**Background**

Children of eight and up want to look at onion skin, pond water and insect wings at home. Cheap toy microscopes often crack slides, drift out of focus or go dark when the cells run down. We want a toy microscope with one eyepiece and three powers that a child can use alone. It is a cheap product, selling 200,000 a year.

**Goals**

- Three true magnifications: the lowest 120x or less, with a view at least 1 mm wide; the highest at least 200x.
- After a change of power, the specimen is still in view and nearly sharp.
- The whole focusing range within one turn of a knob. The focus stays where it is left.
- No objective can touch a 1 mm slide, however far it is wound down.
- The instrument leans back at least 25°, stays there and doesn't tip.
- Its own light, which the child can at least halve, for 20 hours on one set of cells. It must also work by daylight with flat cells.
- Focus and brightness controls visibly move something.

**Constraints**

- Takes glass slides 75 x 25 x 1 mm, each held at two places with at least 0.3 N.
- Upright: at most 250 mm high at full extension, on a footprint of 140 x 95 mm. At most 200 g without cells.
- Withstands 30 N down on the front edge of the stage, 0.34 N·m on a focusing knob and 0.2 N·m on a brightness knob against their stops, and a 70 N pull on any knob.
- Indoor use, unsealed. Toy safety to EN 71 and IEC 62115; cells can't be reached without a tool.
- The maker is a plastic toy moulder with a hand assembly line. Moving cores in moulds must be few, and nobody on the line can align optics.

---

**What the child's hands and eyes ask for**

The hands set the loads. 30 N on the stage's edge must go into the frame, not into a focusing drive. 0.34 N·m on a pinion of 3.15 mm pitch radius puts 340/3.15 = 108 N on one tooth.

The eyes set the precision. At 260x the view is only 0.45 mm wide, so a few tenths of play lose the specimen.

**Layout: what moves and what stands still**

A C-shaped arm pivots on a horseshoe base. It carries a fixed stage, with the tube above and the lamp below on two separate racks.

| Choice | Taken | Rejected, and why |
|---|---|---|
| Focusing | tube moves | Moving stage: the drag holds a few newtons, so a 30 N hand would push it down |
| Turret | axis leans 20° | Level turret: in focus the longest barrel's tip is 96.4 mm above the table, and a clip's upturned tip on a 1 mm slide stands at 96.3 or higher, so nothing is left to swing past it |
| Tube guide | sprung 90° vee | Plain slot: 0.2 mm of play each side over 29 mm lets the objective's tip, 27 mm below, swing 0.4 x 27/29 = 0.37 mm; half the top view is 0.22, and what a wider field stop adds is needed for the turret's own plays |
| Cells | two AA in the base | 3 V coin cell: 220 mAh / 13 mA = 17 h, and a swallowing hazard |

**Three powers that share one focus**

The eye lens has a focal length of 15.3 mm: 250/15.3 = 16x. The objective lenses have focal lengths of about 12.7, 8.5 and 5.9 mm. With the image 90 to 98 mm above them they enlarge 6.1, 10.2 and 15.7 times, so the totals are about 100x, 170x and 260x. The 7 mm field stop shows 7/6.1 = 1.15 mm at the lowest power.

Barrels of 12.5, 18 and 21 mm put all three in focus on a 1 mm slide with the tube 2.2 mm above its lower stop. A 1.2 mm aperture behind each lens limits the blur of a single plastic lens.

Nobody aligns anything. Lenses sit on moulded shoulders between three close ribs, three crush ribs on each barrel's spigot centre it in the turret, and a key sets the turret seat's angle. Three sprung balls drop into dimples 120° apart.

**A focus that doesn't creep or crush**

A 9-tooth, module 0.7 pinion moves the rack π x 0.7 x 9 = 19.8 mm a turn, so the 12 mm stroke takes 0.6 turn. A bowed steel leaf between arm and body draws the rack into its vee with about 10 N. At a friction of 0.2 the leaf alone holds 2 N; the whole instrument weighs about 1.5 N without cells.

The rack's two flanges straddle a 2 mm shoulder in the arm, which stops both ends of travel. At the lower stop the longest objective is 2.2 mm above a 1 mm slide.

A pinion tooth averages 1.18 mm thick at its root after draft, and is 6 mm wide and 1.45 mm high. Loaded at its tip it sees 108 x 1.45 / (6 x 1.18²/6) = 112 MPa. Acetal yields near 65, so the pinion is glass-filled nylon. The rack's teeth are 1.81 mm thick at the root and see 48 MPa, so acetal is taken there and slides well. Neither sum counts the sharp corners at the roots.

**Light from cells or from the window**

The LED's dome is 25 mm below the specimen at the bottom of the lamp's travel and 13 mm at the top. By the inverse square that is (25/13)² = 3.7 to one. A second pinion of the same pattern drives it, and two acetal fingers drag on the carriage.

The lamp swivels on two pins, held by squeezed O-rings. Turned over, it shows an 18 mm mirror for daylight.

**Leaning back without falling over**

An M3 bolt squeezes the base's lugs onto the arm's foot. The foot meets the base at 0° and at 30°. At full lean, any weight on the optical axis less than 198 mm above the table (measured upright) still lies over the base, and the tube's centre is well below that. Forward, the toes reach 30 mm past the optical axis; the load on the stage acts at 23 mm.

**Pieces and processes**

At 200,000 a year moulds pay for nearly everything.

| Pieces | Material | Process and what it asks |
|---|---|---|
| Base, arm halves, stage, tray, door | ABS | injection moulded open shells, mostly 1.6 mm walls, drafted; two side cores in the base |
| Body, lamp carriage | ABS | moulded, two side cores each |
| Turret and its seat, barrels, aperture rings, eyepiece parts, collar, lamp shells, knobs | ABS | moulded; one core forms a barrel's bore and lens seat together |
| Racks, clips, drag fingers | acetal | moulded; teeth drawn along their flanks |
| Pinions | PA6-GF30 | moulded along the axis, parted at the teeth's end |
| Sole | TPE | moulded ring without undercuts |
| Lenses | acrylic | moulded on polished inserts; a flat on the rim takes the gate |
| Contacts; leaf | nickel-plated steel; 301 stainless | progressive stamping |
| Cell and detent springs | spring steel; 304 stainless | coiled |
| Lamp board | FR4 | etched and soldered |

Bought: screws, washers, nuts, balls, O-rings, LED, mirror, switch, resettable fuse, wire and cells.

**Closing it up by hand**

1. Drop each lens into its barrel with its flat between two ribs, and press in its aperture ring. Press the barrels into the turret with glue, add springs and balls, and screw it to its seat.
2. Drop the eye lens into the eyepiece's cap, press in the field stop and glue on the barrel. Glue the seat, collar and eyepiece to the body.
3. Lay the wires in the carriage's fork, slip the O-rings on its pins and close the lamp round them.
4. Lay racks, pinions and the lamp's wires in one arm half and screw on the other. Add the stage with its clips.
5. Fit the leaf, then screw the body and carriage to their racks. Add the drag fingers and press on the knobs.
6. Feed the wires into the base and bolt the arm between the lugs.
7. Fit contacts, fuse, switch and door nut in the tray. Lay the sole over its edge, solder the wires, and screw the tray into the base. Add cells and door.

**Verdict on the brief**

| Target | Verdict |
|---|---|
| 120x or less with a 1 mm view; 200x or more | met: 100x with 1.15 mm; 260x |
| Specimen stays in view | missed at worst: with lens and barrel each free to shift 0.06 mm, an objective could sit about 0.3 mm off axis if all plays add up (estimate). Ribs take up all of the barrel's shift and 0.04 mm of the lens's, which can still slip 0.02 mm towards the gap between two ribs, but with the next objective as far to the other side 2 x (0.3 - 0.1) = 0.4 mm is left, and half the top view is 0.22 mm. The field stop must open from 7 to 13 mm, which makes that half 13/15.7/2 = 0.41 mm. A single eye lens can't show that: by the law of refraction the outermost rays would cross the axis some 8 mm above it and the middle ones 18 mm, too far apart for one eye. An eyepiece of two lenses has to be worked out, with its cap and barrel, and the view's edge will be more blurred. Whether this is enough must be measured on the first mouldings |
| Nearly sharp after a change | to be tested; equal by calculation |
| Range within one turn | met: 0.6 turn |
| Focus stays | met by calculation: 2 N of drag against under 1.5 N |
| No contact with the slide | met: 2.2 mm left |
| Leans 25°, stays, doesn't tip | 30°, doesn't tip: met; holding depends on bolt tension, to be tested |
| Light halved; 20 h | to be tested: 3.7 to one; 20 h x 13 mA = 260 mAh of about 2,000 |
| Daylight | mirror fitted; brightness at 260x to be tested |
| Controls move something | met: tube and lamp |
| Slide held with 0.3 N at two places | not shown: fingers 4 mm wide would press with only 0.25 N at the worst mix of sizes (estimate), so the clips' are 5.5 mm wide, for 0.25 x 5.5/4 = 0.34 N; they cover a little more of the slide. Creep of the acetal under a slide left in place isn't in that figure and has to be worked out; if it takes too much, the fingers must be thicker than 0.9 mm. The size fits: a centred slide clears the clips' posts by 15.6 - 12.5 = 3.1 mm |
| 250 mm; 140 x 95 mm | met: 227 mm with the tube up; 120 x 82 mm |
| 200 g | to be tested; estimate 155 g |
| 30 N on the stage | to be tested; estimate 27 MPa in ABS, edge sinks 3.4 mm |
| 0.34 and 0.2 N·m on the knobs | to be tested: 112 MPa on a pinion tooth is close to what moist nylon bears, even before its sharp root is counted. The teeth need root fillets, and more width if the sum is still too close with them |
| 70 N pull on a knob | to be tested; estimate 85 N once the plastic has relaxed |
| Cells need a tool | met: screwed door |
| EN 71, IEC 62115 | to be tested |
| Few moving cores | met: two each in base, body and carriage among the housings |
| No optical alignment | met: shoulders, ribs and a key place every lens |
| Cheap | not costed; moulds, bought parts and assembly time have to be priced first |

Trade-offs I accept, except where marked open:

- There is no fine focus. At 260x the depth of focus is about 0.06 mm, 1° of the knob.
- In focus, a push of about 1.6 N on the eyepiece rocks the tube, and less does so with the tube wound right up; the leaf reseats it.
- Wound below focus, the longest objective can brush a clip's tip as it swings. Open: if that can shift or chip a slide, the clip's tip must be lower.
- The switch is under the base, so the child lifts the heel to reach it.
- The lamp fades with the cells, because nothing boosts the voltage. Open: if it is too dim before 20 h are up, the lamp board needs a booster.
- An LED of unusually low voltage may draw about 24 mA on fresh cells; it bears 30.
- The lamp's wires are held only by pinching ribs where it swivels.

I haven't yet drawn the new eyepiece or the teeth's root fillets into the model that follows. Both hold up the release: the missed target hangs on the eyepiece, and the knobs' loads on the fillets.

design.py (build123d, millimetres) builds the pieces and their assembly, and ends with product, the parts list, where each made piece names the folder of its shop programs. Its other words: bodies: what moves as one, the first standing still; joins: how the copies of a body hold; joints: a tree, each at 0 in the pose drawn; holds_by: the pair that keeps a setting, or hand, or load; stops: copies that meet at the end of a range; couples: gears, screws, belts and cables; followers: pushed along until they touch; springs: their two ends; cables: drawn only; order: each copy with the way it comes from, and how far; show: about six seconds of the product at work; tube: a soft hose that may be pinched shut; bends: pressed aside as the other moves; yearly: how many are made in a year; spec: the ratings, loads, sizes and flows of such a product; tolerances: datums, sizes and fits that matter, by piece. Part 1 of 2:

FILE: design.py
"""Children's microscope: three objectives, rack focus, LED lamp on a rack, tilting arm."""
from math import acos, cos, degrees, pi, radians, sin, sqrt, tan

from build123d import *

WALL = 1.6
PLAY = 0.2  # running fits
GLUE = 0.2  # on the diameter of a glued seat
SNUG = 0.06  # on the diameter of a seat that centres the optics
RING_TIGHT, STOP_TIGHT, HUB_TIGHT = 0.1, 0.2, 0.02  # interference of the aperture rings, the field stop and the knobs
RING_LIMIT, STOP_LIMIT = 0.04, 0.08  # plus or minus, on both diameters of the rings' and the stop's fits
DRAFT = 0.75  # walls that look straight lean by this much
SLOPE = tan(radians(DRAFT))
PILOT, CLEAR, BOSS = 1.75, 2.4, 5  # for 2.2 tapping screws
TINY_PILOT, TINY_CLEAR = 1.35, 1.9  # for 1.7 tapping screws
GATE_ROOM = 0.6  # left free for a gate's stub, which stands up to 0.5 proud

# Base
HEEL_X = -88
HORSESHOE = [(34.5, -76.5), (228, -20.5), (12, -166), (25, 0)]  # radius and turn, or length, from heel to notch
SOLE_T, BEAD_W, BEAD_H, BEAD_R = 1.2, 1.1, 2.6, 0.9
SOLE_NECK, SOLE_LIP, SOLE_TOP, SOLE_LEAD = 1.1, 1.5, 5, 0.4  # the neck rises between the base's wall and the tray, and the lip lies on the tray's floor
HEEL_POCKET_W = 6  # in the sole, for the base's gate stub
NECK_INSET = WALL + SOLE_NECK
TRAY_HEEL = HEEL_X + NECK_INSET + GATE_ROOM
DECK_Z, DECK_SLOPE, BEVEL_W, BEVEL_H, BEVEL_R, SIDE_LEAN = 17.9, 4.7, 5, 4.5, 2, 1.3
PIVOT_X, PIVOT_Z, TILT = -38, 32.5, 30
LUG_R, LUG_Y, LUG_FOOT, LUG_TAIL = 9, 16.5, 19.5, (-56, 21.6)
LUG_CORE = [(-53, 18), (-30.5, 18), (-30.8, 31), (-32.6, 31), (-33, 29.3), (PIVOT_X, 26.7), (-43, 29.3), (-43.4, 31), (-46.4, 31), (-52.9, 22)]
GROOVE_IN, GROOVE_OUT, GROOVE_DEPTH = 5.5, 7.9, 6
BOLT_SEAT, NUT_SEAT, BOLT_HOLE, POCKET_MOUTH, HEAD_FLATS, NUT_FLATS = 13.3, 11.2, 3.3, 10.4, 7.5, 5.8  # for an M3 bolt, washer and nut
TOE_REST = (-30, -27.5, -9, 9)  # x and y, from and to
WIRE_X, WIRE_SLOT, WIRE_OUTLET, WIRE_D, GRIP_X, GRIP_Z, GRIP_GAP = -40, (-42.5, -33), 4, 0.8, -44.5, 19.2, 1.3

# Battery bay for two AA cells (IEC LR6, 14.5 x 50.5)
BAY_X, CELL_Z, CELL_PITCH, CELL_L, TROUGH_R, BAY_WALL = -41, 9.7, 16.4, 50.3, 7.5, 1.2
PLATE_T, PLATE_R, COIL_L, COIL_FREE, COIL_D, COIL_WIRE = 0.38, 7.2, 5, 9, 4.8, 0.45
DOME_D, DOME_H = 2.6, 0.6  # meets the shortest plus pip, 1 mm, but not the flat end of a reversed cell; also centres a spring
TAG_W, TAG_H, TAG_R, TAG_L, TAG_HOLE, TAG_HOLE_D = 2.4, 5, 0.3, 4.2, 3.1, 1  # each tag is bent over the bay's end wall, TAG_H above the cell's axis
BAY_Y = (CELL_L + COIL_L + DOME_H) / 2 + PLATE_T
BAY_W = CELL_PITCH / 2 + TROUGH_R + BAY_WALL
DOOR_Z, BAY_Z, FLOOR_TOP, SHELF_Z, SHELF_TOP = 0.9, 2.3, 2.6, 3.8, 5
DOOR_SCREW, DOOR_SEAT, DOOR_NUT_Z, DOOR_SLIDE, TONGUE_X, TONGUE_Y = (-63.5, 0), 2.6, 7.6, 1.7, -22.3, 5
CAPTIVE_D, CAPTIVE_L, CAPTIVE_NECK, CAPTIVE_THREAD, CAPTIVE_HOLE, DOOR_NUT_FLATS, DOOR_NUT_H = 2.5, 8, 1.8, 3.4, 2.1, 5, 2  # necked M2.5 screw and its nut
TRAY_SCREWS, TRAY_BOSS_L = [(-64, -17), (-64, 17), (12, -26), (12, 26)], 9.5
DOOR_FRAME, DOOR_FRAME_R = (BAY_X - BAY_W - DOOR_SLIDE - 1.4, BAY_X + BAY_W + 1.4, -BAY_Y - BAY_WALL - 1.4, BAY_Y + BAY_WALL + 1.4), 3.5
FINGER_ROOM = (-81, -59.7, -9, 9)  # at the switch; x and y, from and to
CELL_X = (BAY_X - CELL_PITCH / 2, BAY_X + CELL_PITCH / 2)
PLATE_Y, TAG_LEDGE = BAY_Y - PLATE_T, CELL_Z + TAG_H - 0.1
TAG_WINDOWS = [(x - TAG_W / 2 - PLAY, x + TAG_W / 2 + PLAY, *ends) for x in CELL_X for ends in ((-BAY_Y - 2, 1.1 - BAY_Y), (BAY_Y - 1.1, BAY_Y + 2))]
TONGUE_WINDOW = (BAY_X + BAY_W + 0.1, TONGUE_X + 1.5, -TONGUE_Y - 0.3, TONGUE_Y + 0.3)
FUSE_D, FUSE_T, FUSE_PITCH, FUSE_LEAD, FUSE_Z = 7.4, 3.1, 5.1, 6.5, 9.5
FUSE_X, FUSE_Y = CELL_X[0] + FUSE_PITCH / 2, BAY_Y + TAG_HOLE + 0.18
SWITCH_X, SWITCH, SWITCH_THROW, SWITCH_RIB_Y = -74, (5.7, 11.5, 5), 3, 5

# Arm
ARM_Y, FOOT_Z, ARM_FRONT = 8.5, 22.5, -26.3
STOP_X = (-43, -47)  # where the arm's heel lies flat on the base at full tilt
HEEL = [Vector(x - PIVOT_X, DECK_Z - x * tan(radians(DECK_SLOPE)) - PIVOT_Z).rotate(Axis.Z, -TILT) + (PIVOT_X, PIVOT_Z) for x in STOP_X]
BACK = [(-47.5, 35.3), (-63.8, 86), (-48.4, 134.8), (-30.5, 150.5)]
THROAT_AT, THROAT = (-29.7, 119.5), [(3, 0), (16, 75), (42, 28), (17, 49), (5.5, 118)]
THROAT_BEVEL, THROAT_INSIDE = [(-1, -0.2), (3.5, 0.6), (ARM_Y + 0.5, 6.3)], [(-1, 1.4), (2.9, 2.1), (ARM_Y, 8)]
HEAD_Z, HEAD_TOP, HEAD_BACK, HEAD_FRONT, HEAD_Y = 120, 153, -31.8, -21.5, 7.5
ARM_SCREWS, ARM_SEAT = [(-39.5, 134), (-55, 68), (-41, 45)], 1.8  # from the far side
ARM_PINS, ARM_PIN_D = [(-47, 127), (-35, 66)], 2
FINGER_X, FINGER_Z, FINGER_L, FINGER_T = -29, 44.6, 11, 1.4
FINGER_ROOT, FINGER_RELIEF, FINGER_PIP = 2, 0.4, 0.45

# Both rack drives
MODULE, TEETH, PRESSURE, SHIFT, BACKLASH, FACE_W = 0.7, 9, 25, 0.2, 0.05, 6  # contact ratio 1.3
TOOTH_TIP, TOOTH_ROOT, TIP_GAP = 3.9, 2.45, 0.15
PITCH, PITCH_R, STROKE = pi * MODULE, MODULE * TEETH / 2, 12
LIP, VEE_Y, FLANGE_Y, STEM_Y, RACK_BACK = 0.6, 2.9, 4.4, 3.05, 3.55  # the flanges' fronts are a greased 90 degree vee, which centres the rack
REACH = RACK_BACK + TIP_GAP + TOOTH_TIP  # from the rail's face to the pinion's axis
JOURNAL_D, JOURNAL_Y, JOURNAL_PLAY, STUB_D, STUB_FLATS, STUB_L = 4.75, 8.8, 0.15, 4.5, 3.2, 7.2
FOCUS_RAIL, FOCUS_RAIL_Y, FOCUS_Z, FOCUS_RACK_Z = -18.3, 6, 138.7, HEAD_Z + WALL
FOCUS_FLANGES, FOCUS_LUGS, FOCUS_LUG_H = [(0, 3), (17, 34)], (10.5, 31), 4.4  # heights on the rack; the arm's stop lies between the flanges
RACK_SCREW_X, RACK_SCREW_Y = -13.1, 6.6
RACK_SCREWS = [(RACK_SCREW_X, FOCUS_RACK_Z + z) for z in FOCUS_LUGS]
LAMP_RAIL, LAMP_RAIL_Y, LAMP_Z, LAMP_RACK_Z = -22.5, 7, 57, 35
LAMP_FLANGES, LAMP_RACK_L, LAMP_LUG, LAMP_LUG_H, CARRIAGE_SCREW_X = [(0, 22)], 28, 20.5, 3.6, -20.3
PEGS, PEG_D, CARRIAGE_SCREW = (5, 26), 2.6, (CARRIAGE_SCREW_X, LAMP_RACK_Z + LAMP_LUG)
LEAF_T, LEAF_R, LEAF_W, LEAF_STRIP = 0.3, 3, 11.4, 2.3
LEAF_AT, LEAF_ANGLES, LEAF_FREE = 14.5, (4.4, 12.5), 15  # it draws the rack into its vee with about 10 N, midway along the guide

# Knobs: back face, radius there and at the front, length, bevel, the dish's radius at its mouth and floor, its depth
LAMP_KNOB_GAP, KNOB_HUB, PIP_R, PIP_D, PIP_H, PIP_ANGLE = 1.7, 7.4, 12.4, 2.4, 1.8, 66
CRUSH_D, CRUSH_TIGHT = 1, 0.2  # four round ribs in each hub grip the shaft
FOCUS_KNOB, LAMP_KNOB = (0, 12.1, 11.8, 11.6, 1.2, 9.8, 8.2, 2), (LAMP_KNOB_GAP, 7.4, 6.8, 23, 0.9, 5.1, 4.2, 1.3)

# Stage
STAGE_Z, STAGE_TOP, STAGE_BACK, STAGE_FRONT, STAGE_Y, STAGE_CORNER, LIGHT_HOLE = 86, 91, -22.3, 24.7, 27.5, 9, 6
BRACKET_Z, BRACKET_FLOOR, BRACKET_X, BRACKET_BLEND, STAGE_SCREWS = 81.8, 85, -7.5, 2, [(-18, 0), (-11.5, 0)]
BRACKET_WINDOW = (STAGE_SCREWS[0][0] - BOSS / 2 - PLAY, STAGE_SCREWS[1][0] + BOSS / 2 + PLAY)  # for the stage's bosses
STAGE_RIB_T, STAGE_RIB_Z, STAGE_RIB_X = 1.3, 83.5, 12
SLOT_DEPTH, SLOTS = 5.7, {FOCUS_RAIL: (HEAD_Z - 1, HEAD_TOP + 1), LAMP_RAIL: (LAMP_RACK_Z - 4, LAMP_RACK_Z + LAMP_RACK_L + STROKE + 0.5)}  # between the rails
POST_GROOVE = 2  # above the rack's travel the slot is this shallow, so that the post under the stage is a closed box
POST_SLOT = (LAMP_RAIL - POST_GROOVE, LAMP_RAIL + BRACKET_BLEND, LAMP_Z, BRACKET_Z)
CLIP_X, CLIP_Y, CLIP_Z, CLIP_T, CLIP_W, CLIP_HEAD = -18.8, 16, 93.6, 0.9, 5.5, 2.7
CLIP_PAD, CLIP_RUN = (3.2, 4.4), [(5, 0), (14, -22), (4.2, 0), (7, 71), (1.3, 0)]  # the finger rests on the stage; drawn unbent, 0.5 into it
CLIP_HOLE, CLIP_BARB, CLIP_SLIT, CLIP_ROOM = 3, 0.3, 1, 0.2  # the barbs click in with this room under the stage, and the finger's spring takes it up

# Optical head; turret depths are measured down its axis from the apex where the objectives' axes meet
APEX_Z, LEAN = 154.5, 20
BODY_TOP, BODY_R, SPIGOT_R, COLLAR_H = 171.8, 11.5, 10.2, 4.9
BODY_ROWS = [(0, BODY_TOP, BODY_R, 0), (0.7, 163, 12.1, 4), (2.5, 152, 13.8, 11), (4.7, 139, 16.1, LEAN)]  # x, z, radius, lean
RIM_TOP, RIM_END, RIM_R, SEAT_TOP, SEAT_R, SEAT_CONE = 21.5, 25, 20.3, 22.9, 18, 0.85
FLARE_ROWS = [(-1.5, RIM_TOP - 1.6, 17), (0, RIM_TOP, 19)]  # x, depth, radius
BORE_ROWS = [(0, BODY_TOP + COLLAR_H, 8.5), (0, 168, 8.6), (7.9, 120, 17)]
NECK_FRONT, NECK_Y, NECK_FLOOR = -9.5, 4.6, -10.9
SLIDE_Z, SLIDE_TOP, SLIDE_BACK, SLIDE_FLOOR, SLIDE_FRONT, SLIDE_Y = 127.5, 161, -21, -16.4, -14.3, 7.6
KEY_R, KEY_W = 16.6, 3  # sets the turret seat's angle in the body
TURRET_TOP, TURRET_WAIST, TURRET_R, SOCKET, SOCKET_D, HUB_END = RIM_END + 0.15, 31.6, 21.6, 39.3, 9.4, 35
GATE_NOTCH_W = 2.4  # on the hub's side of each socket; the objective goes in with its gate's stub there
DETENT_R, BALL_D, DIMPLE_D, DIMPLE_ANGLE, DETENT_D, DETENT_WIRE, DETENT_L, DETENT_FREE = 14.5, 3, 2.3, 32, 2.7, 0.3, 7.5, 10
OBJECTIVES = {"Short": (12.5, 12.2), "Middle": (18, 8), "Long": (21, 5.4)}  # barrel length; lens radius for 100x, 170x and 260x in all
IN_FOCUS = 2.2  # the tube's lift at which all three are sharp on a 1 mm slide, and swing clear over the clips
INDEX = 360 / len(OBJECTIVES)
RING_D, RING_H, FLUTES, FLUTE_R, BARREL_D, TIP_T, SPIGOT_H = 11.6, 5, 18, 0.65, 9.8, 1.5, 1.8
LENS_D, LENS_T, LENS_CLEAR, LENS_PLAY, APERTURE, APERTURE_H, LIGHT_PORT = 6.6, 1.2, 4.4, 0.12, 1.2, 2.5, 8
CENTRE_D, CENTRE_PLAY, CENTRE_TIGHT, CENTRE_ANGLES = 0.6, 0.01, 0.05, (60, 180, 300)  # close ribs round each lens, whose flat lies between two of them, and crush ribs on each barrel's spigot
EYE_Z, EYE_STEP, EYE_L, EYE_FOOT_R, EYE_R = BODY_TOP + COLLAR_H, 7, 31.8, 13.4, 14.3
CAP_R, CAP_H, CAP_DOME = 15.2, 3.8, 2.5
EYE_HOLE_R, EYE_LENS_D, EYE_LENS_R, EYE_LENS_Z, EYE_LENS_T, EYE_LENS_PLAY = 4, 12, 14.5, 1.5, 1.2, 0.3
FIELD_R, FIELD_L = 3.5, 15.5
GATE_FLAT = 0.45  # on each lens's rim, so that the gate's stub clears the seat

# Lamp
CARRIAGE_Z, CARRIAGE_TOP, CARRIAGE_BACK, CARRIAGE_FRONT, CARRIAGE_Y = 28.7, 64.3, -25, -16.8, 8.6
POD_Z, POD_R, FORK_IN, FORK_OUT, FORK_H, FORK_TIP, TRUNNION_D = 52.4, 11.8, 12.6, 16.3, 3.1, 3.2, 4
TRUNNION_END, POD_HOLE, RING_CORD = 9.3, TRUNNION_D + PLAY, 1  # the pins carry O-rings 4 x 1 as friction
NUB_X, NUB_Z, NUB_D = -22.6, 48.6, 2.4
LAMP_RIBS, RIB_Z, RIB_H, RIB_IN, RIB_OUT, NOSE_TOP, BOARD_SEATS = 24, 6.5, 1.3, 4.6, 6.5, 13.6, 4
LED_Z = 5.9  # its dome stands out of the nose
BOARD_D, BOARD_T, BOARD_Z, POD_LIP, POD_GRIP_Y = 16, 1.2, 2.4, 1.2, -2.7
NIB_ANGLES, NIB_GAP = (100, 130, 160), 0.6  # pinch the wires in the fork's channel
LED_PADS, WIRE_PADS = [(-1.27, 0), (1.27, 0)], [(1.8, -5), (-1.8, -5)]
MIRROR_D, MIRROR_Z = 18, -4.3

CUT = Mode.SUBTRACT
SIDE = Plane.XZ  # sketches of the arm: x and height, extruded toward the viewer
DECK = Plane.XY.offset(DECK_Z).rotated((0, DECK_SLOPE, 0))
TURRET = Pos(0, 0, APEX_Z) * Rot(0, -LEAN, 0)


def draw(sketch, amount, taper=DRAFT, mode=Mode.ADD):
    """Extrudes to either side of a sketch, with draft."""
    for face in sketch.faces():
        way = face.normal_at() * amount
        prism = Solid.extrude(face, way)
        sides = [f for f in prism.faces() if abs(f.normal_at().dot(way)) < 1e-4]
        add(prism.draft(sides, Plane(face.center(), z_dir=way), taper) if taper else prism, mode=mode)


def pad(plane, u0, u1, v0, v1, amount, mode=Mode.ADD, r=0, taper=DRAFT):
    """A drafted rectangular pad or pocket."""
    with BuildSketch(plane) as s:
        with Locations(((u0 + u1) / 2, (v0 + v1) / 2)):
            RectangleRounded(u1 - u0, v1 - v0, r) if r else Rectangle(u1 - u0, v1 - v0)
    draw(s.sketch, amount, taper, mode)


def pins(plane, points, d, amount, mode=Mode.ADD, taper=DRAFT):
    """Round bosses or holes."""
    with BuildSketch(plane) as s:
        with Locations(*points):
            Circle(d / 2)
    draw(s.sketch, amount, taper, mode)


def turn(*points, mode=Mode.ADD, at=Location()):
    """Revolves a profile of (radius, height) corners; a third number rounds that corner."""
    with BuildSketch() as s:
        Polygon(*[p[:2] for p in points], align=None)
        for r, z, edge in (p for p in points if len(p) == 3):
            fillet(s.vertices().sort_by_distance((r, z))[0], edge)
    revolve((at * SIDE.location * s.sketch_local).faces(), Axis.Z.located(at), mode=mode)


def run(at, heading, steps, grow=0):
    """A chain of tangent arcs and straights, shifted to its right by grow."""
    way = Vector(1, 0).rotate(Axis.Z, heading)
    at = Vector(at) + way.rotate(Axis.Z, -90) * grow
    for size, angle in steps:
        edge = JernArc(at, way, size + (grow if angle > 0 else -grow), angle) if angle else Line(at, at + way * size)
        at, way = edge @ 1, way.rotate(Axis.Z, angle)
    return at, way


def wire_grip(plane, height):
    """Two ribs that pinch the lamp's pair of wires"""
    for side in (-1, 1):
        middle = side * (GRIP_GAP + 1.4) / 2
        pad(plane, middle - 0.7, middle + 0.7, -0.7, 0.7, height, taper=0)


def horseshoe(plane, inset=0):
    with BuildSketch(plane) as s:
        with BuildLine():
            at, way = run((HEEL_X, 0), 90, HORSESHOE, inset)
            JernArc(at, way, at.Y / -way.X, -90 - sum(angle for _, angle in HORSESHOE) - 90)
            mirror(about=Plane.XZ)
        make_face()
    return s.sketch


def deck_z(x):
    return DECK_Z - x * tan(radians(DECK_SLOPE))


def hexagon(plane, at, flats, amount, mode=Mode.ADD, taper=DRAFT):
    with BuildSketch(plane) as s:
        with Locations(at):
            RegularPolygon(flats / 2, 6, major_radius=False, rotation=30)
    draw(s.sketch, amount, taper, mode)


def base_room():
    with BuildPart() as room:
        loft([horseshoe(Plane.XY.offset(SOLE_T), WALL), horseshoe(DECK.offset(-BEVEL_H - 0.7), SIDE_LEAN + WALL),
              horseshoe(DECK.offset(-WALL), SIDE_LEAN + BEVEL_W + 0.6)], ruled=True)
    return room.part

def make_base():
    with BuildPart() as lug:
        with BuildSketch(SIDE.offset(ARM_Y - 1)):
            with BuildLine():
                crown = CenterArc((PIVOT_X, PIVOT_Z), LUG_R, 1, 141)
                Polyline(crown @ 1, LUG_TAIL, (PIVOT_X + LUG_R + 0.2, LUG_FOOT), crown @ 0)
            make_face()
        extrude(amount=10)
        pad(Plane.XY.offset(LUG_FOOT - 0.5), HEEL_X, 0, -LUG_Y - 0.1, -ARM_Y + 0.04, 24, Mode.INTERSECT)
        fillet(lug.faces().sort_by(Axis.Y)[0].edges().sort_by(Axis.Z)[1:], 0.5)
    with BuildPart() as lug_core:  # from below, round the bolt's boss
        with BuildSketch(SIDE.offset(ARM_Y)):
            Polygon(*LUG_CORE, align=None)
        extrude(amount=8)
        pad(Plane.XY.offset(LUG_CORE[0][1]), HEEL_X, 0, -LUG_Y + WALL, -ARM_Y - WALL, 14, Mode.INTERSECT, taper=1)
    with BuildPart() as p:
        loft([horseshoe(Plane.XY.offset(SOLE_T)), horseshoe(DECK.offset(-BEVEL_H), SIDE_LEAN), horseshoe(DECK, SIDE_LEAN + BEVEL_W)], ruled=True)
        fillet([e for e in p.edges() if min(v.Z for v in e.vertices()) > BEAD_H and abs((e % 0.5).Z) < 0.2], BEVEL_R)
        add(base_room(), mode=CUT)
        add([lug.part, mirror(lug.part, Plane.XZ, mode=Mode.PRIVATE)])
        add([lug_core.part, mirror(lug_core.part, Plane.XZ, mode=Mode.PRIVATE)], mode=CUT)
        pad(Plane.XY.offset(LUG_FOOT), *TOE_REST, FOOT_Z - LUG_FOOT)  # the arm's toe stands on this when upright
        for side, flats, seat in ((1, HEAD_FLATS, BOLT_SEAT), (-1, NUT_FLATS, NUT_SEAT)):
            face = Plane((PIVOT_X, -side * (LUG_Y + 0.1), PIVOT_Z), (1, 0, 0), (0, -side, 0))
            with BuildSketch(face) as groove:
                Circle(GROOVE_OUT)
                Circle(GROOVE_IN, mode=CUT)
                split(bisect_by=Plane.XZ, keep=Keep.BOTTOM if side > 0 else Keep.TOP)
            draw(groove.sketch, -GROOVE_DEPTH, mode=CUT)
            pins(face, [(0, 0)], POCKET_MOUTH, -1.2, CUT, 50)
            hexagon(face, (0, 0), flats, seat - LUG_Y - 0.1, CUT)
        pins(SIDE.offset(-LUG_Y), [(PIVOT_X, PIVOT_Z)], BOLT_HOLE, 2 * LUG_Y, CUT, 0)
        pad(Plane.XY.offset(DECK_Z), *WIRE_SLOT, -WIRE_OUTLET / 2, WIRE_OUTLET / 2, 6, CUT, 1, 0)
        wire_grip(Plane((GRIP_X, 0, GRIP_Z - 0.7), (0, 1, 0), (0, 0, 1)), 2.1)
        bosses = [(spot, deck_z(spot[0]) - TRAY_BOSS_L, PILOT) for spot in TRAY_SCREWS]
        for spot, foot, hole in [*bosses, (DOOR_SCREW, DOOR_NUT_Z + DOOR_NUT_H + 0.3, CAPTIVE_D + 0.4)]:  # the last keeps the door's nut in its pocket
            top = deck_z(spot[0]) - 1.2
            pins(Plane.XY.offset(top), [spot], BOSS + 0.3, foot - top)
            pins(Plane.XY.offset(foot), [spot], hole, top - foot, CUT)
        for y in (-SWITCH_RIB_Y, SWITCH_RIB_Y):  # ribs that trap the switch
            top = deck_z(SWITCH_X) - 1
            pad(Plane.XY.offset(top), SWITCH_X - 3, SWITCH_X + 3, y - 0.85, y + 0.85, SHELF_TOP + SWITCH[2] - top)
    return p.part


def door_outline(plane, gap=0, slide=0):
    with BuildSketch(plane) as s:
        with Locations((BAY_X - slide / 2, 0)):
            RectangleRounded(2 * (BAY_W + gap) + slide, 2 * (BAY_Y + BAY_WALL + gap), 2)
        with Locations((DOOR_SCREW[0] + 3 - slide, 0)):
            RectangleRounded(13.6 + 2 * gap, 9 + 2 * gap, 3)
        with Locations((TONGUE_X - 1, 0)):
            Rectangle(4.4 + 2 * gap, 2 * (TONGUE_Y + gap))
    return s.sketch

def make_sole():  # a channel round the base's rim; the tray shuts its lip in all round
    with BuildPart() as p:
        extrude(horseshoe(Plane.XY, -BEAD_W), BEAD_H, dir=(0, 0, 1))
        fillet(p.edges().filter_by(Axis.Z, reverse=True), BEAD_R)
        extrude(horseshoe(Plane.XY.offset(SOLE_T)), 3, dir=(0, 0, 1), mode=CUT)
        with BuildSketch(Plane.XY.offset(SOLE_T)):  # pocket under the base's gate
            add(horseshoe(Plane.XY))
            with Locations((HEEL_X, 0)):
                Rectangle(2 * WALL, HEEL_POCKET_W, mode=Mode.INTERSECT)
        extrude(amount=GATE_ROOM, dir=(0, 0, -1), mode=CUT)
        add(base_room())  # neck and lip lie against the base's wall
        split(bisect_by=Plane.XY.offset(SOLE_TOP), keep=Keep.BOTTOM)
        extrude(horseshoe(Plane.XY, NECK_INSET), FLOOR_TOP, dir=(0, 0, 1), mode=CUT)
        extrude(horseshoe(Plane.XY, NECK_INSET + SOLE_LIP), SOLE_TOP, dir=(0, 0, 1), mode=CUT)
        chamfer(p.edges().group_by(Axis.Z)[-1], SOLE_LEAD)  # leads it into the base
        x0, x1, y0, y1 = DOOR_FRAME  # the lip steps over the frame's rear corners
        pad(Plane.XY.offset(FLOOR_TOP), x0 - PLAY, x1, y0 - PLAY, y1 + PLAY, SHELF_Z - FLOOR_TOP, CUT, DOOR_FRAME_R + PLAY)
    return p.part


def troughs(y, r, z, lean):
    """Two arches over the cells, open downward."""
    with BuildSketch(SIDE.offset(-y)) as s:
        for x in CELL_X:
            with BuildLine():
                arch = CenterArc((x, CELL_Z), r, 1, 178)
                Polyline(arch @ 1, (x - r - lean, z), (x + r + lean, z), arch @ 0)
            make_face()
    return s.sketch


def make_battery_tray():  # also the base's floor
    under, shelf, end = Plane.XY.offset(SOLE_T), Plane.XY.offset(SHELF_TOP), BAY_Y + BAY_WALL
    with BuildPart() as bay:
        extrude(troughs(BAY_Y + 1, TROUGH_R, BAY_Z, 0.08), 2 * BAY_Y + 2, dir=(0, -1, 0))
        pad(Plane.XY.offset(BAY_Z), BAY_X - 3, BAY_X + 3, -BAY_Y - 1, -BAY_Y + 2.6, 9)  # the bridge crosses here
        pad(Plane.XY.offset(BAY_Z), HEEL_X, 0, -BAY_Y - 0.2, BAY_Y + 0.2, 16, Mode.INTERSECT)
    with BuildPart() as p:
        extrude(troughs(BAY_Y + 2, TROUGH_R + BAY_WALL, BAY_Z, 0.08), 2 * BAY_Y + 4, dir=(0, -1, 0))
        pad(Plane.XY.offset(BAY_Z), HEEL_X, 0, -end - 0.2, end + 0.2, 17, Mode.INTERSECT)
        extrude(horseshoe(under, NECK_INSET + PLAY), FLOOR_TOP - SOLE_T, dir=(0, 0, 1))
        split(bisect_by=Plane.YZ.offset(TRAY_HEEL))  # a flat for the gate, clear of the sole's neck
        pad(under, *DOOR_FRAME, SHELF_Z - SOLE_T, r=DOOR_FRAME_R)
        pad(under, FINGER_ROOM[0] - 1.3, BAY_X - BAY_W + 0.5, FINGER_ROOM[2] - 1.3, FINGER_ROOM[3] + 1.3, SHELF_TOP - SOLE_T, r=4.3)
        extrude(door_outline(under, 0.3, DOOR_SLIDE), BAY_Z - SOLE_T, mode=CUT)
        pad(under, *FINGER_ROOM, SHELF_Z - SOLE_T, CUT, 3)
        add(bay.part, mode=CUT)
        for x, y in [(s * (BAY_W - BAY_WALL - 0.2), e) for s in (-1, 1) for e in (-1, 1)] + [(0, 1)]:  # ribs that hold the plates
            reach, middle = 1.1 if x else 2, y * (BAY_Y - PLATE_T - 0.6)
            pad(Plane.XY.offset(CELL_Z + 3.6), BAY_X + x - reach, BAY_X + x + reach, middle - 0.5, middle + 0.5, BAY_Z - CELL_Z - 2.6, taper=0.5)
        for window in TAG_WINDOWS:
            pad(Plane.XY.offset(TAG_LEDGE), *window, 5, CUT, taper=-3)
        pad(under, *TONGUE_WINDOW, SHELF_Z - SOLE_T, CUT, taper=0)
        pins(shelf, [DOOR_SCREW], DOOR_NUT_FLATS + 3.4, DOOR_NUT_Z + DOOR_NUT_H - SHELF_TOP)
        hexagon(Plane.XY.offset(DOOR_NUT_Z), DOOR_SCREW, DOOR_NUT_FLATS + PLAY, DOOR_NUT_H, CUT, 0)
        pins(Plane.XY.offset(SHELF_Z), [DOOR_SCREW], CAPTIVE_D + 0.7, DOOR_NUT_Z - SHELF_Z, CUT)
        for spot in TRAY_SCREWS:
            height = deck_z(spot[0]) - TRAY_BOSS_L - SOLE_T
            pins(under, [spot], 7.6, height)
            pins(under, [spot], BOSS, height - 1.4, CUT)
            pins(under, [spot], CLEAR, height, CUT, 0)
        x, y = SWITCH[0] / 2 + 0.1, SWITCH[1] / 2 + 0.1
        pad(shelf, SWITCH_X - x - 1.2, SWITCH_X + x + 1.2, -y - 1.2, y + 1.2, 2.5)
        pad(shelf, SWITCH_X - x, SWITCH_X + x, -y, y, 2.5, CUT, taper=0)
        pad(Plane.XY.offset(SHELF_Z), SWITCH_X - 1.7, SWITCH_X + 1.7, -3.3, 3.3, 2, CUT, taper=0)
    return p.part


def make_battery_door():  # the screw is driven once through the narrow hole, and then hangs in it by its neck
    with BuildPart() as p:
        extrude(door_outline(Plane.XY.offset(DOOR_Z)), BAY_Z - DOOR_Z)
        pins(Plane.XY.offset(BAY_Z), [DOOR_SCREW], 7.4, SHELF_Z - BAY_Z)
        pins(Plane.XY.offset(DOOR_Z), [DOOR_SCREW], 5.3, DOOR_SEAT - DOOR_Z, CUT)
        pins(Plane.XY.offset(DOOR_Z), [DOOR_SCREW], CAPTIVE_HOLE, 3, CUT, 0)
        pad(Plane.XY.offset(BAY_Z), TONGUE_X, TONGUE_X + 1.2, -TONGUE_Y, TONGUE_Y, FLOOR_TOP + PLAY - BAY_Z, taper=0)
        pad(Plane.XY.offset(FLOOR_TOP + PLAY), TONGUE_X, TONGUE_X + 2.6, -TONGUE_Y, TONGUE_Y, 1.2, taper=0)
    return p.part


PLATE_LOW = BAY_Z + 0.1 - CELL_Z
PLATE_WAIST, PLATE_TOP, PLATE_CROWN, PLATE_CORNER = 1.5, 4.2, 5.6, 0.4
TAG_END = TAG_H + TAG_L - 2 * TAG_R + pi / 2 * (TAG_R + PLATE_T / 2)  # before it is bent
TERMINAL, BRIDGE = [0], [CELL_PITCH / 2, -CELL_PITCH / 2]  # where each plate meets a cell


def plate_outline(cells):
    flank = [(PLATE_R, PLATE_WAIST), (PLATE_CROWN, PLATE_TOP), (TAG_W / 2, PLATE_TOP), (TAG_W / 2, TAG_END)]
    wing = flank + [(-x, z) for x, z in reversed(flank)]
    return [(cells[0] + PLATE_R, PLATE_LOW), *[(at + x, z) for at in cells for x, z in wing], (cells[-1] - PLATE_R, PLATE_LOW)]


def contact(cells, holes=(), bent=True):
    """A plate with a dome for each cell, and a tag above each dome that is bent back after fitting."""
    with BuildPart() as p:
        with BuildSketch():
            Polygon(*plate_outline(cells), align=None)
            fillet(vertices(), PLATE_CORNER)
            for at in holes:
                with Locations((at, TAG_END - TAG_L + TAG_HOLE)):
                    Circle(TAG_HOLE_D / 2, mode=CUT)
        extrude(amount=PLATE_T)
        for z, mode in ((PLATE_T, Mode.ADD), (0, CUT)):
            pins(Plane.XY.offset(z), [(at, 0) for at in cells], DOME_D + 2 * DOME_H, DOME_H, mode, 45)
        if bent:
            root, tip = TAG_H - TAG_R, TAG_END - TAG_L + TAG_R
            tags = split(p.part, Plane.XZ.offset(-tip), Keep.BOTTOM, Mode.PRIVATE)
            split(bisect_by=Plane.XZ.offset(-root))
            revolve(p.faces().group_by(Axis.Y)[-1], Axis((0, root, -TAG_R), (-1, 0, 0)), 90)
            add(Pos(0, TAG_H, -TAG_R) * Rot(-90, 0, 0) * Pos(0, -tip, 0) * tags)
    return p.part


def make_terminal_plate(bent=True):
    return contact(TERMINAL, TERMINAL, bent)


def make_bridge_plate(bent=True):
    return contact(BRIDGE, (), bent)


def coil(d, wire, length):  # a coil spring as a tube of its fitted length
    with BuildPart() as p:
        turn((d / 2 - wire, 0), (d / 2, 0), (d / 2, length), (d / 2 - wire, length))
    return p.part


def make_cell_spring():
    return coil(COIL_D, COIL_WIRE, COIL_L)


def throat(rows):
    """The opening of the C; each row is a distance from the seam and how far the edge lies back there."""
    faces = []
    for y, grow in rows:
        with BuildSketch(SIDE.offset(y)) as s:
            with BuildLine():
                at, _ = run(THROAT_AT, 180, THROAT, grow)
                Polyline(at, (at.X, 100), (THROAT_AT[0], 110), (THROAT_AT[0], THROAT_AT[1] + grow))
            make_face()
        faces.append(s.sketch)
    return loft(faces, ruled=True, mode=Mode.PRIVATE)


def flange(rail, low, high, play=0, mode=Mode.ADD):
    """A length of a rack's vee flange, or with play at its sides and back the slot for it."""
    half = [(rail - LIP, VEE_Y), (rail - LIP - FLANGE_Y - play + VEE_Y, FLANGE_Y + play), (rail - RACK_BACK - play, FLANGE_Y + play)]
    with BuildSketch(Plane.XY.offset(low)) as s:
        Polygon(*half, *[(x, -y) for x, y in reversed(half)], align=None)
    draw(s.sketch, high - low, 0, mode)


def arm_half():
    with BuildSketch(SIDE) as outline:
        with BuildLine():
            spine = ThreePointArc(*BACK[:3])
            TangentArc(*BACK[2:], tangent=spine % 1)
            Polyline(BACK[-1], (BACK[-1][0], THROAT_AT[1] - 4), (PIVOT_X, STAGE_TOP - WALL), (ARM_FRONT, STAGE_TOP - WALL), (ARM_FRONT, FOOT_Z), (PIVOT_X - 3, FOOT_Z), *HEEL, BACK[0])
        make_face()
    with BuildPart() as room:
        draw(offset(outline.sketch, -WALL, mode=Mode.PRIVATE), ARM_Y - WALL)
        add(throat(THROAT_INSIDE), mode=CUT)
    with BuildPart() as head:
        pad(SIDE, HEAD_BACK, HEAD_FRONT, HEAD_Z, HEAD_TOP, HEAD_Y, r=1.2)
        fillet(head.faces().sort_by(Axis.Y)[0].edges(), 0.9)
    with BuildSketch(SIDE) as post:  # the lamp's rails, and the bracket that carries the stage
        Polygon((ARM_FRONT - 1.2, CARRIAGE_Z + 1), (LAMP_RAIL, CARRIAGE_Z + 1), (LAMP_RAIL, BRACKET_Z), (BRACKET_X, BRACKET_Z), (BRACKET_X, STAGE_TOP - WALL), (ARM_FRONT - 1.2, STAGE_TOP - WALL), align=None)
        fillet(vertices().sort_by_distance((LAMP_RAIL, BRACKET_Z))[0], BRACKET_BLEND)
    with BuildPart() as p:
        draw(outline.sketch, ARM_Y)
        fillet(p.faces().sort_by(Axis.Y)[0].edges().filter_by(GeomType.CIRCLE), 1.5)
        add(throat(THROAT_BEVEL), mode=CUT)
        add(room.part, mode=CUT)
        add(head.part)
        pad(SIDE, HEAD_FRONT - 1, FOCUS_RAIL, HEAD_Z, HEAD_TOP, FOCUS_RAIL_Y)
        pad(SIDE, HEAD_BACK + 1.5, FOCUS_RAIL - 4.9, HEAD_Z + WALL, HEAD_TOP - WALL, HEAD_Y - WALL, CUT)
        draw(post.sketch, LAMP_RAIL_Y)
        pad(SIDE, *POST_SLOT, STEM_Y + PLAY, CUT, taper=0)
        pad(SIDE, ARM_FRONT, BRACKET_WINDOW[1], BRACKET_FLOOR, STAGE_TOP - 2 * WALL, LAMP_RAIL_Y - WALL, CUT)
        pad(SIDE, *BRACKET_WINDOW, BRACKET_FLOOR + 1, STAGE_TOP, BOSS / 2 + PLAY, CUT, taper=0)
        pins(Plane.XY.offset(BRACKET_Z), STAGE_SCREWS, CLEAR, 4, CUT, 0)
        for rail, z, foot, flanges, wall in ((FOCUS_RAIL, FOCUS_Z, FOCUS_RACK_Z, FOCUS_FLANGES, HEAD_Y), (LAMP_RAIL, LAMP_Z, LAMP_RACK_Z, LAMP_FLANGES, ARM_Y)):
            pad(SIDE.offset(wall - 1), rail - REACH - 4.6, rail - 4, z - 4.6, z + 4, FACE_W / 2 + PLAY - wall + 1)  # bearing
            pad(SIDE, rail - SLOT_DEPTH, rail + 1, *SLOTS[rail], STEM_Y + PLAY, CUT, taper=0)
            for low, high in flanges:  # the slots' ends stop the rack
                flange(rail, foot + low, foot + high + STROKE, PLAY, CUT)
            pins(SIDE, [(rail - REACH, z)], JOURNAL_D + JOURNAL_PLAY + FACE_W * SLOPE, ARM_Y, CUT)
        inner = SIDE.offset(ARM_Y - 1)
        pad(inner, LAMP_RAIL - REACH - 5.5, LAMP_RAIL - SLOT_DEPTH, LAMP_Z - 5.7, LAMP_Z - 4.3, 1 - ARM_Y)  # keeps the wires' loop out of the pinion
        pins(inner, [(PIVOT_X, PIVOT_Z)], 7, 1 - ARM_Y)
        pins(SIDE, [(PIVOT_X, PIVOT_Z)], BOLT_HOLE + 0.1, ARM_Y, CUT)
        pins(inner, [(FINGER_X, FINGER_Z)], BOSS, STEM_Y + PLAY + 1 - ARM_Y)
        pins(SIDE.offset(ARM_Y), [(FINGER_X, FINGER_Z)], TINY_PILOT, -6.2, CUT)
        pins(Plane.XY.offset(FOOT_Z - 1), [(WIRE_X, 0)], WIRE_OUTLET, 4, CUT, 0)
    return p.part


def make_near_arm():
    with BuildPart() as p:
        add(arm_half())
        pins(SIDE.offset(ARM_Y - 1), ARM_SCREWS, BOSS, 1 - ARM_Y)
        pins(SIDE, ARM_SCREWS, PILOT, ARM_Y - WALL, CUT)
        pins(SIDE.offset(ARM_Y - 1), ARM_PINS, ARM_PIN_D + 0.8, 1 - ARM_Y)
        pins(SIDE, ARM_PINS, ARM_PIN_D, -2.5, taper=0)
    return p.part


def make_far_arm():
    with BuildPart() as p:
        add(mirror(arm_half(), SIDE, mode=Mode.PRIVATE))
        pins(SIDE.offset(1 - ARM_Y), ARM_SCREWS, 7.6, ARM_Y - 1)
        pins(SIDE.offset(-ARM_Y), ARM_SCREWS, 4.8, ARM_Y - ARM_SEAT, CUT)
        pins(SIDE, ARM_SCREWS, CLEAR, -ARM_SEAT, CUT, 0)
        pins(SIDE.offset(1 - ARM_Y), ARM_PINS, BOSS - 0.4, ARM_Y - 1)
        pins(SIDE, ARM_PINS, ARM_PIN_D + PLAY, -5, CUT, 0)
    return p.part

def make_stage():
    with BuildSketch(Plane.XY.offset(STAGE_Z)) as outline:
        with Locations(((STAGE_BACK + STAGE_FRONT) / 2, 0)):
            Rectangle(STAGE_FRONT - STAGE_BACK, 2 * STAGE_Y)
        chamfer(vertices().group_by(Axis.X)[-1], STAGE_CORNER)
        fillet(vertices().group_by(Axis.X)[0], 1.8)
        fillet([v for v in vertices() if v.X > 0], 3)
    with BuildPart() as p:
        draw(outline.sketch, STAGE_TOP - STAGE_Z, 2)
        fillet(p.edges().group_by(Axis.Z)[-1], 1.2)
        draw(offset(outline.sketch, -WALL, mode=Mode.PRIVATE), STAGE_TOP - STAGE_Z - WALL, 2, CUT)
        under = Plane.XY.offset(STAGE_TOP - WALL)
        for y in (-LAMP_RAIL_Y - 0.1 - STAGE_RIB_T, LAMP_RAIL_Y + 0.1):  # ribs, astride the arm's bracket
            pad(under, STAGE_BACK + 1, STAGE_FRONT - 1, y, y + STAGE_RIB_T, STAGE_RIB_Z - STAGE_TOP + WALL)
        with BuildSketch(SIDE):
            Polygon((BRACKET_X, STAGE_RIB_Z), (STAGE_FRONT, STAGE_RIB_Z), (STAGE_FRONT, STAGE_Z), (STAGE_RIB_X, STAGE_Z), align=None)
        extrude(amount=STAGE_Y, both=True, mode=CUT)
        pad(Plane.XY.offset(STAGE_Z), STAGE_BACK - 1, STAGE_BACK + 3, -LAMP_RAIL_Y - 0.1, LAMP_RAIL_Y + 0.1, STAGE_TOP - STAGE_Z - WALL, CUT)
        pins(under, STAGE_SCREWS, BOSS, BRACKET_FLOOR - STAGE_TOP + WALL)
        pins(Plane.XY.offset(BRACKET_FLOOR), STAGE_SCREWS, PILOT, 5.2, CUT)
        for y in (-CLIP_Y, CLIP_Y):
            pad(Plane.XY.offset(STAGE_TOP - 0.5), CLIP_X - CLIP_PAD[0], CLIP_X + CLIP_PAD[0], y - CLIP_PAD[1], y + CLIP_PAD[1], CLIP_Z - STAGE_TOP + 0.5, r=0.8)
            pins(Plane.XY.offset(CLIP_Z), [(CLIP_X, y)], CLIP_HOLE, STAGE_TOP - WALL - CLIP_Z, CUT, 0)
        pins(under, [(0, 0)], LIGHT_HOLE, WALL, CUT, 0)
    return p.part


def make_slide_clip():
    peg, barb, neck = CLIP_HOLE / 2, CLIP_HOLE / 2 + CLIP_BARB, STAGE_TOP - WALL - CLIP_ROOM - CLIP_Z
    with BuildPart() as p:
        with BuildSketch(SIDE) as finger:
            with BuildLine():
                run((0, CLIP_T / 2), 0, CLIP_RUN)
                offset(amount=CLIP_T / 2)
            make_face()
        for side in (-1, 1):
            draw(finger.sketch, side * CLIP_W / 2)
        turn((0, neck - 1.5), (peg - 0.2, neck - 1.5), (barb, neck - 0.3), (barb, neck), (peg, neck), (peg, 0), (CLIP_HEAD, 0), (CLIP_HEAD, 1.2, 0.5), (0, 1.2))
        for side in (-1, 1):  # the peg is split, so that its barbs snap through the stage and its legs fill the hole
            pad(SIDE.offset(side * barb), -CLIP_SLIT / 2, CLIP_SLIT / 2, neck - 2, -0.2, -side * barb, CUT, 0.3)
            pad(SIDE.offset(side * (peg - 0.3)), -barb, barb, neck - 2, neck, side, CUT, taper=0)
    return p.part


def stub(plane, amount, grow=0, mode=Mode.ADD):
    """A shaft's end with two flats, or the seat for it."""
    with BuildSketch(plane) as s:
        Circle((STUB_D + grow) / 2)
        Rectangle(STUB_FLATS + grow, 2 * STUB_D, mode=Mode.INTERSECT)
    draw(s.sketch, amount, 0, mode)


def make_pinion():  # one piece with its shaft; the knobs are pressed on up to the journals
    base_r = PITCH_R * cos(radians(PRESSURE))
    involute = lambda r: tan(acos(base_r / r)) - acos(base_r / r)
    half = (PITCH / 2 + 2 * SHIFT * MODULE * tan(radians(PRESSURE)) - BACKLASH) / (2 * PITCH_R) + involute(PITCH_R)
    flank = [Vector(r, 0).rotate(Axis.Z, degrees(half - involute(r))) for r in (base_r, (base_r + TOOTH_TIP) / 2, TOOTH_TIP)]
    with BuildSketch() as tooth:
        with BuildLine():
            ThreePointArc(*flank)
            Polyline((0, 0), (TOOTH_ROOT - 0.5, flank[0].Y), flank[0])
            Line(flank[-1], (flank[-1].X, 0))
            mirror(about=Plane.XZ)
        make_face()
    with BuildPart() as p:
        with BuildSketch(Plane.XY.offset(FACE_W / 2)) as gear:
            Circle(TOOTH_ROOT)
            with PolarLocations(0, TEETH):
                add(tooth.sketch)
        draw(gear.sketch, -FACE_W, 0.5)
        for side in (-1, 1):
            pins(Plane.XY.offset(side * FACE_W / 2), [(0, 0)], JOURNAL_D, side * (JOURNAL_Y - FACE_W / 2))
            stub(Plane.XY.offset(side * JOURNAL_Y), side * STUB_L)
        chamfer(p.edges().group_by(Axis.Z)[0] + p.edges().group_by(Axis.Z)[-1], 0.4)
    return p.part

def rack_bar(length, flanges, pinion_at):
    """Stem, flanges and teeth; x = 0 is the face of the rails."""
    root = PITCH / 2 + 2 * (TOOTH_TIP + TIP_GAP - PITCH_R - SHIFT * MODULE) * tan(radians(PRESSURE))
    with BuildPart() as p:
        pad(Plane.YZ.offset(-RACK_BACK), -STEM_Y, STEM_Y, 0, length, RACK_BACK - LIP)
        for low, high in flanges:
            flange(0, low, high)
        with BuildSketch(SIDE):
            with Locations(*[(-RACK_BACK, (k + 0.5) * PITCH) for k in range(round(pinion_at / PITCH) + 2)]):
                Trapezoid(root, TOOTH_TIP - TOOTH_ROOT, 90 - PRESSURE, rotation=90, align=(Align.CENTER, Align.MIN))
        extrude(amount=FACE_W / 2, both=True)
    return p.part


def rack_lug(z, height, reach, screw_x, pilot):
    pad(Plane.YZ.offset(-RACK_BACK), -STEM_Y, STEM_Y, z - height / 2, z + height / 2, RACK_BACK + reach)
    pins(SIDE.offset(-STEM_Y), [(screw_x, z)], pilot, 2 * STEM_Y, CUT, 0)


def make_rack():  # its lugs bottom in the body's neck and are screwed there from the far side
    with BuildPart() as p:
        add(rack_bar(FOCUS_FLANGES[-1][1], FOCUS_FLANGES, FOCUS_Z - FOCUS_RACK_Z))
        for z in FOCUS_LUGS:
            rack_lug(z, FOCUS_LUG_H, NECK_FLOOR - FOCUS_RAIL, RACK_SCREW_X - FOCUS_RAIL, PILOT)
    return p.part


def make_lamp_rack():  # two pegs bottom in the carriage, and a screw from the far side keeps it on
    with BuildPart() as p:
        add(rack_bar(LAMP_RACK_L, LAMP_FLANGES, LAMP_Z - LAMP_RACK_Z))
        pins(Plane.YZ.offset(-LIP), [(0, z) for z in PEGS], PEG_D, CARRIAGE_FRONT - WALL - LAMP_RAIL + LIP, taper=0)
        rack_lug(LAMP_LUG, LAMP_LUG_H, CARRIAGE_FRONT - WALL - PLAY - LAMP_RAIL, CARRIAGE_SCREW_X - LAMP_RAIL, TINY_PILOT)
    return p.part


def knob(back, r0, r1, length, edge, dish_r, dish_floor, depth):
    """A cup with a bevelled edge and a dished face, on a hub that is pressed over the pinion's flats; z = 0 is the end of the journal."""
    seat, (x, y) = STUB_L + 0.8, [(across - CRUSH_TIGHT + CRUSH_D) / 2 for across in (STUB_FLATS, STUB_D)]
    with BuildPart() as p:
        turn((r0 - WALL, back), (r0, back), (r1, length - 1.5 * edge, 0.5), (r1 - edge, length, 0.4), (dish_r, length, 0.5), (dish_floor, length - depth), (0, length - depth),
             (0, length - depth - WALL), (r1 - WALL, length - depth - WALL, 0.8))
        pins(Plane.XY.offset(length - depth - WALL), [(0, 0)], KNOB_HUB, depth + WALL - length)
        pins(Plane.XY, [(0, 0)], STUB_FLATS - PLAY, length - depth - WALL, CUT)
        stub(Plane.XY, seat, -HUB_TIGHT, CUT)
        pins(Plane.XY, [(x, 0), (0, y), (-x, 0), (0, -y)], CRUSH_D, seat, taper=0)  # crush ribs
    return p.part


def make_focus_knob():
    with BuildPart() as p:
        add(knob(*FOCUS_KNOB))
        pins(Plane.XY, [Vector(PIP_R, 0).rotate(Axis.Z, PIP_ANGLE)], PIP_D, PIP_H)  # pip on the rim
    return p.part


def make_lamp_knob():
    return knob(*LAMP_KNOB)


LEAF_BOW = SLIDE_FLOOR - FOCUS_RAIL  # as fitted; it is bent LEAF_FREE degrees further
LEAF_LEGS = [(LEAF_BOW - LEAF_T - LEAF_R * (1 - cos(radians(a)))) / sin(radians(a)) for a in LEAF_ANGLES]
LEAF_WINDOW = (LEAF_AT - FOCUS_LUGS[1] - FOCUS_LUG_H / 2 - PLAY, LEAF_AT - FOCUS_LUGS[0] + FOCUS_LUG_H / 2 + PLAY)


def make_friction_leaf():  # a bowed frame round the rack's two lugs; z = 0 is its crown
    with BuildPart() as p:
        with BuildSketch(SIDE):
            with BuildLine():
                for side, angle, leg in zip((-1, 1), LEAF_ANGLES, LEAF_LEGS):
                    Line(*[run((0, 0), 90 - side * 90, [(LEAF_R + LEAF_T, side * angle), (leg, 0)], -side * t)[0] for t in (0, LEAF_T)])
            make_face()
        extrude(amount=LEAF_W / 2, both=True)
        pad(Plane.XY, *LEAF_WINDOW, LEAF_STRIP - LEAF_W / 2, LEAF_W / 2 - LEAF_STRIP, LEAF_BOW, CUT, 0.5, 0)
    return p.part


def ring(x, z, r, lean=0):
    with BuildSketch(Plane(Pos(x, 0, z) * Rot(0, -lean, 0))) as s:
        Circle(r)
    return s.sketch


def make_body():
    with BuildPart() as p:
        loft([ring(*row) for row in BODY_ROWS])
        loft([ring(*BODY_ROWS[-1]), *[TURRET * ring(x, -depth, r) for x, depth, r in FLARE_ROWS]])
        turn((0, -RIM_TOP), (RIM_R, -RIM_TOP, 1.2), (RIM_R, -RIM_END), (0, -RIM_END), at=TURRET)
        pins(Plane.XY.offset(BODY_TOP), [(0, 0)], 2 * SPIGOT_R, COLLAR_H - 0.4)
        chamfer(p.edges().group_by(Axis.Z)[-1], 0.7)
        for side in (-1, 1):  # the slide, and its neck
            pad(SIDE, SLIDE_BACK, SLIDE_FRONT, SLIDE_Z, SLIDE_TOP, side * SLIDE_Y)
            pad(SIDE, SLIDE_FRONT - 1, NECK_FRONT, SLIDE_Z, SLIDE_TOP, side * NECK_Y)
        fillet([e for e in p.edges().filter_by(Axis.Z) if abs(e.center().Y) > SLIDE_Y - 0.1 and e.center().X > SLIDE_FLOOR], 1)
        back = Plane.YZ.offset(SLIDE_BACK)
        pad(back, -FOCUS_RAIL_Y - PLAY, FOCUS_RAIL_Y + PLAY, SLIDE_Z - 1, SLIDE_TOP - WALL, SLIDE_FLOOR - SLIDE_BACK, CUT)
        pad(back, -STEM_Y - PLAY, STEM_Y, SLIDE_Z + WALL, SLIDE_TOP - WALL - 0.2, NECK_FLOOR - SLIDE_BACK, CUT)  # for the rack's lugs
        for x, z in RACK_SCREWS:
            pad(SIDE.offset(1 - NECK_Y), SLIDE_FRONT - 1, NECK_FRONT + 1.5, z - BOSS / 2, z + BOSS / 2, NECK_Y - 1 - RACK_SCREW_Y)
        pins(SIDE.offset(-RACK_SCREW_Y), RACK_SCREWS, 4.5, -2, CUT, -DRAFT)
        pins(SIDE, RACK_SCREWS, CLEAR - 0.1, -RACK_SCREW_Y, CUT, -DRAFT)
        loft([ring(*row) for row in BORE_ROWS], ruled=True, mode=CUT)
        turn((0, -SEAT_TOP), (SEAT_R, -SEAT_TOP), (SEAT_R + SEAT_CONE, -RIM_END), (0, -RIM_END), mode=CUT, at=TURRET)
        pad(Plane(TURRET).offset(-SEAT_TOP), KEY_R, SEAT_R + 1, -KEY_W / 2, KEY_W / 2, SEAT_TOP - RIM_END + PLAY)
    return p.part


DETENTS = [Vector(DETENT_R, 0).rotate(Axis.Z, INDEX * k) for k in range(len(OBJECTIVES))]  # three balls, so that the turret hangs square
DIMPLE_DEPTH = DIMPLE_D / 2 * tan(radians(DIMPLE_ANGLE))  # greased cones, which let the balls out and draw them to the middle
BALL_Z = DIMPLE_DEPTH - RIM_END - BALL_D / 2 / cos(radians(DIMPLE_ANGLE))
DETENT_FLOOR = BALL_Z - sqrt(BALL_D**2 - (DETENT_D - 2 * DETENT_WIRE) ** 2) / 2 - DETENT_L


def make_detent_spring():
    return coil(DETENT_D, DETENT_WIRE, DETENT_L)


def make_turret_seat():
    with BuildPart() as p:
        turn((PILOT / 2 - 0.13, -SEAT_TOP), (SEAT_R - SNUG / 2, -SEAT_TOP), (SEAT_R + SEAT_CONE - SNUG / 2, -RIM_END), (BOSS / 2 + 0.13, -RIM_END), (BOSS / 2, -HUB_END), (PILOT / 2, -HUB_END))
        top = Plane.XY.offset(-SEAT_TOP)
        pins(top, [(-(SEAT_TOP + RIM_END) / 2 * tan(radians(LEAN)), 0)], LIGHT_PORT, SEAT_TOP - RIM_END, CUT, 0)
        pad(top, KEY_R - PLAY, SEAT_R + 1, -(KEY_W + SNUG) / 2, (KEY_W + SNUG) / 2, SEAT_TOP - RIM_END, CUT)
        for at in DETENTS:
            turn((0, 0), (DIMPLE_D / 2, 0), (0, DIMPLE_DEPTH), mode=CUT, at=Pos(at.X, at.Y, -RIM_END))
    return p.part


def socket(k):
    """The seat of objective k in the turret."""
    return Rot(0, 0, INDEX * k) * Rot(0, LEAN, 0) * Pos(0, 0, -SOCKET)


def make_turret():
    r = (SOCKET_D + SNUG) / 2
    with BuildPart() as room:
        turn((4.1, -TURRET_TOP), (19.2, -TURRET_TOP), (19.1, -31.9), (11.2, -38), (4.3, -38.8))
        for k in range(len(OBJECTIVES)):
            turn((0, SPIGOT_H), (6.3, SPIGOT_H), (9.8, -2), (0, -2), mode=CUT, at=socket(k))
        turn((0, -TURRET_TOP), (4.1, -TURRET_TOP), (4.25, -HUB_END + 1.8), (5.6, -HUB_END + 1), (5.7, -40), (0, -40), mode=CUT)
        pins(Plane.XY.offset(-TURRET_TOP), DETENTS, BALL_D + 2.6, TURRET_TOP - SOCKET, CUT, -DRAFT)
    with BuildPart() as p:
        turn((BOSS / 2 + 0.25, -TURRET_TOP), (20.6, -TURRET_TOP), (TURRET_R, -TURRET_WAIST - 0.4, 1), (12, -39.7, 10), (3.9, -40.6), (3.8, -HUB_END + 0.1), (BOSS / 2 + 0.1, -HUB_END + 0.1))
        add(room.part, mode=CUT)
        pins(Plane.XY.offset(-TURRET_TOP), DETENTS, BALL_D + 0.12, DETENT_FLOOR + TURRET_TOP, CUT)  # for springs and balls
        for k in range(len(OBJECTIVES)):
            turn((0, 3), (r + 0.6, 3), (r, 1.75), (r, 0), (RING_D / 2 + 0.05, 0), (RING_D / 2 + 1.2, -3), (0, -3), mode=CUT, at=socket(k))
            pad(Plane(socket(k)).offset(PLAY), RING_D / 2 - PLAY, RING_D / 2 + GATE_ROOM, -GATE_NOTCH_W / 2, GATE_NOTCH_W / 2, -3, CUT, taper=-LEAN - 1)
    return p.part
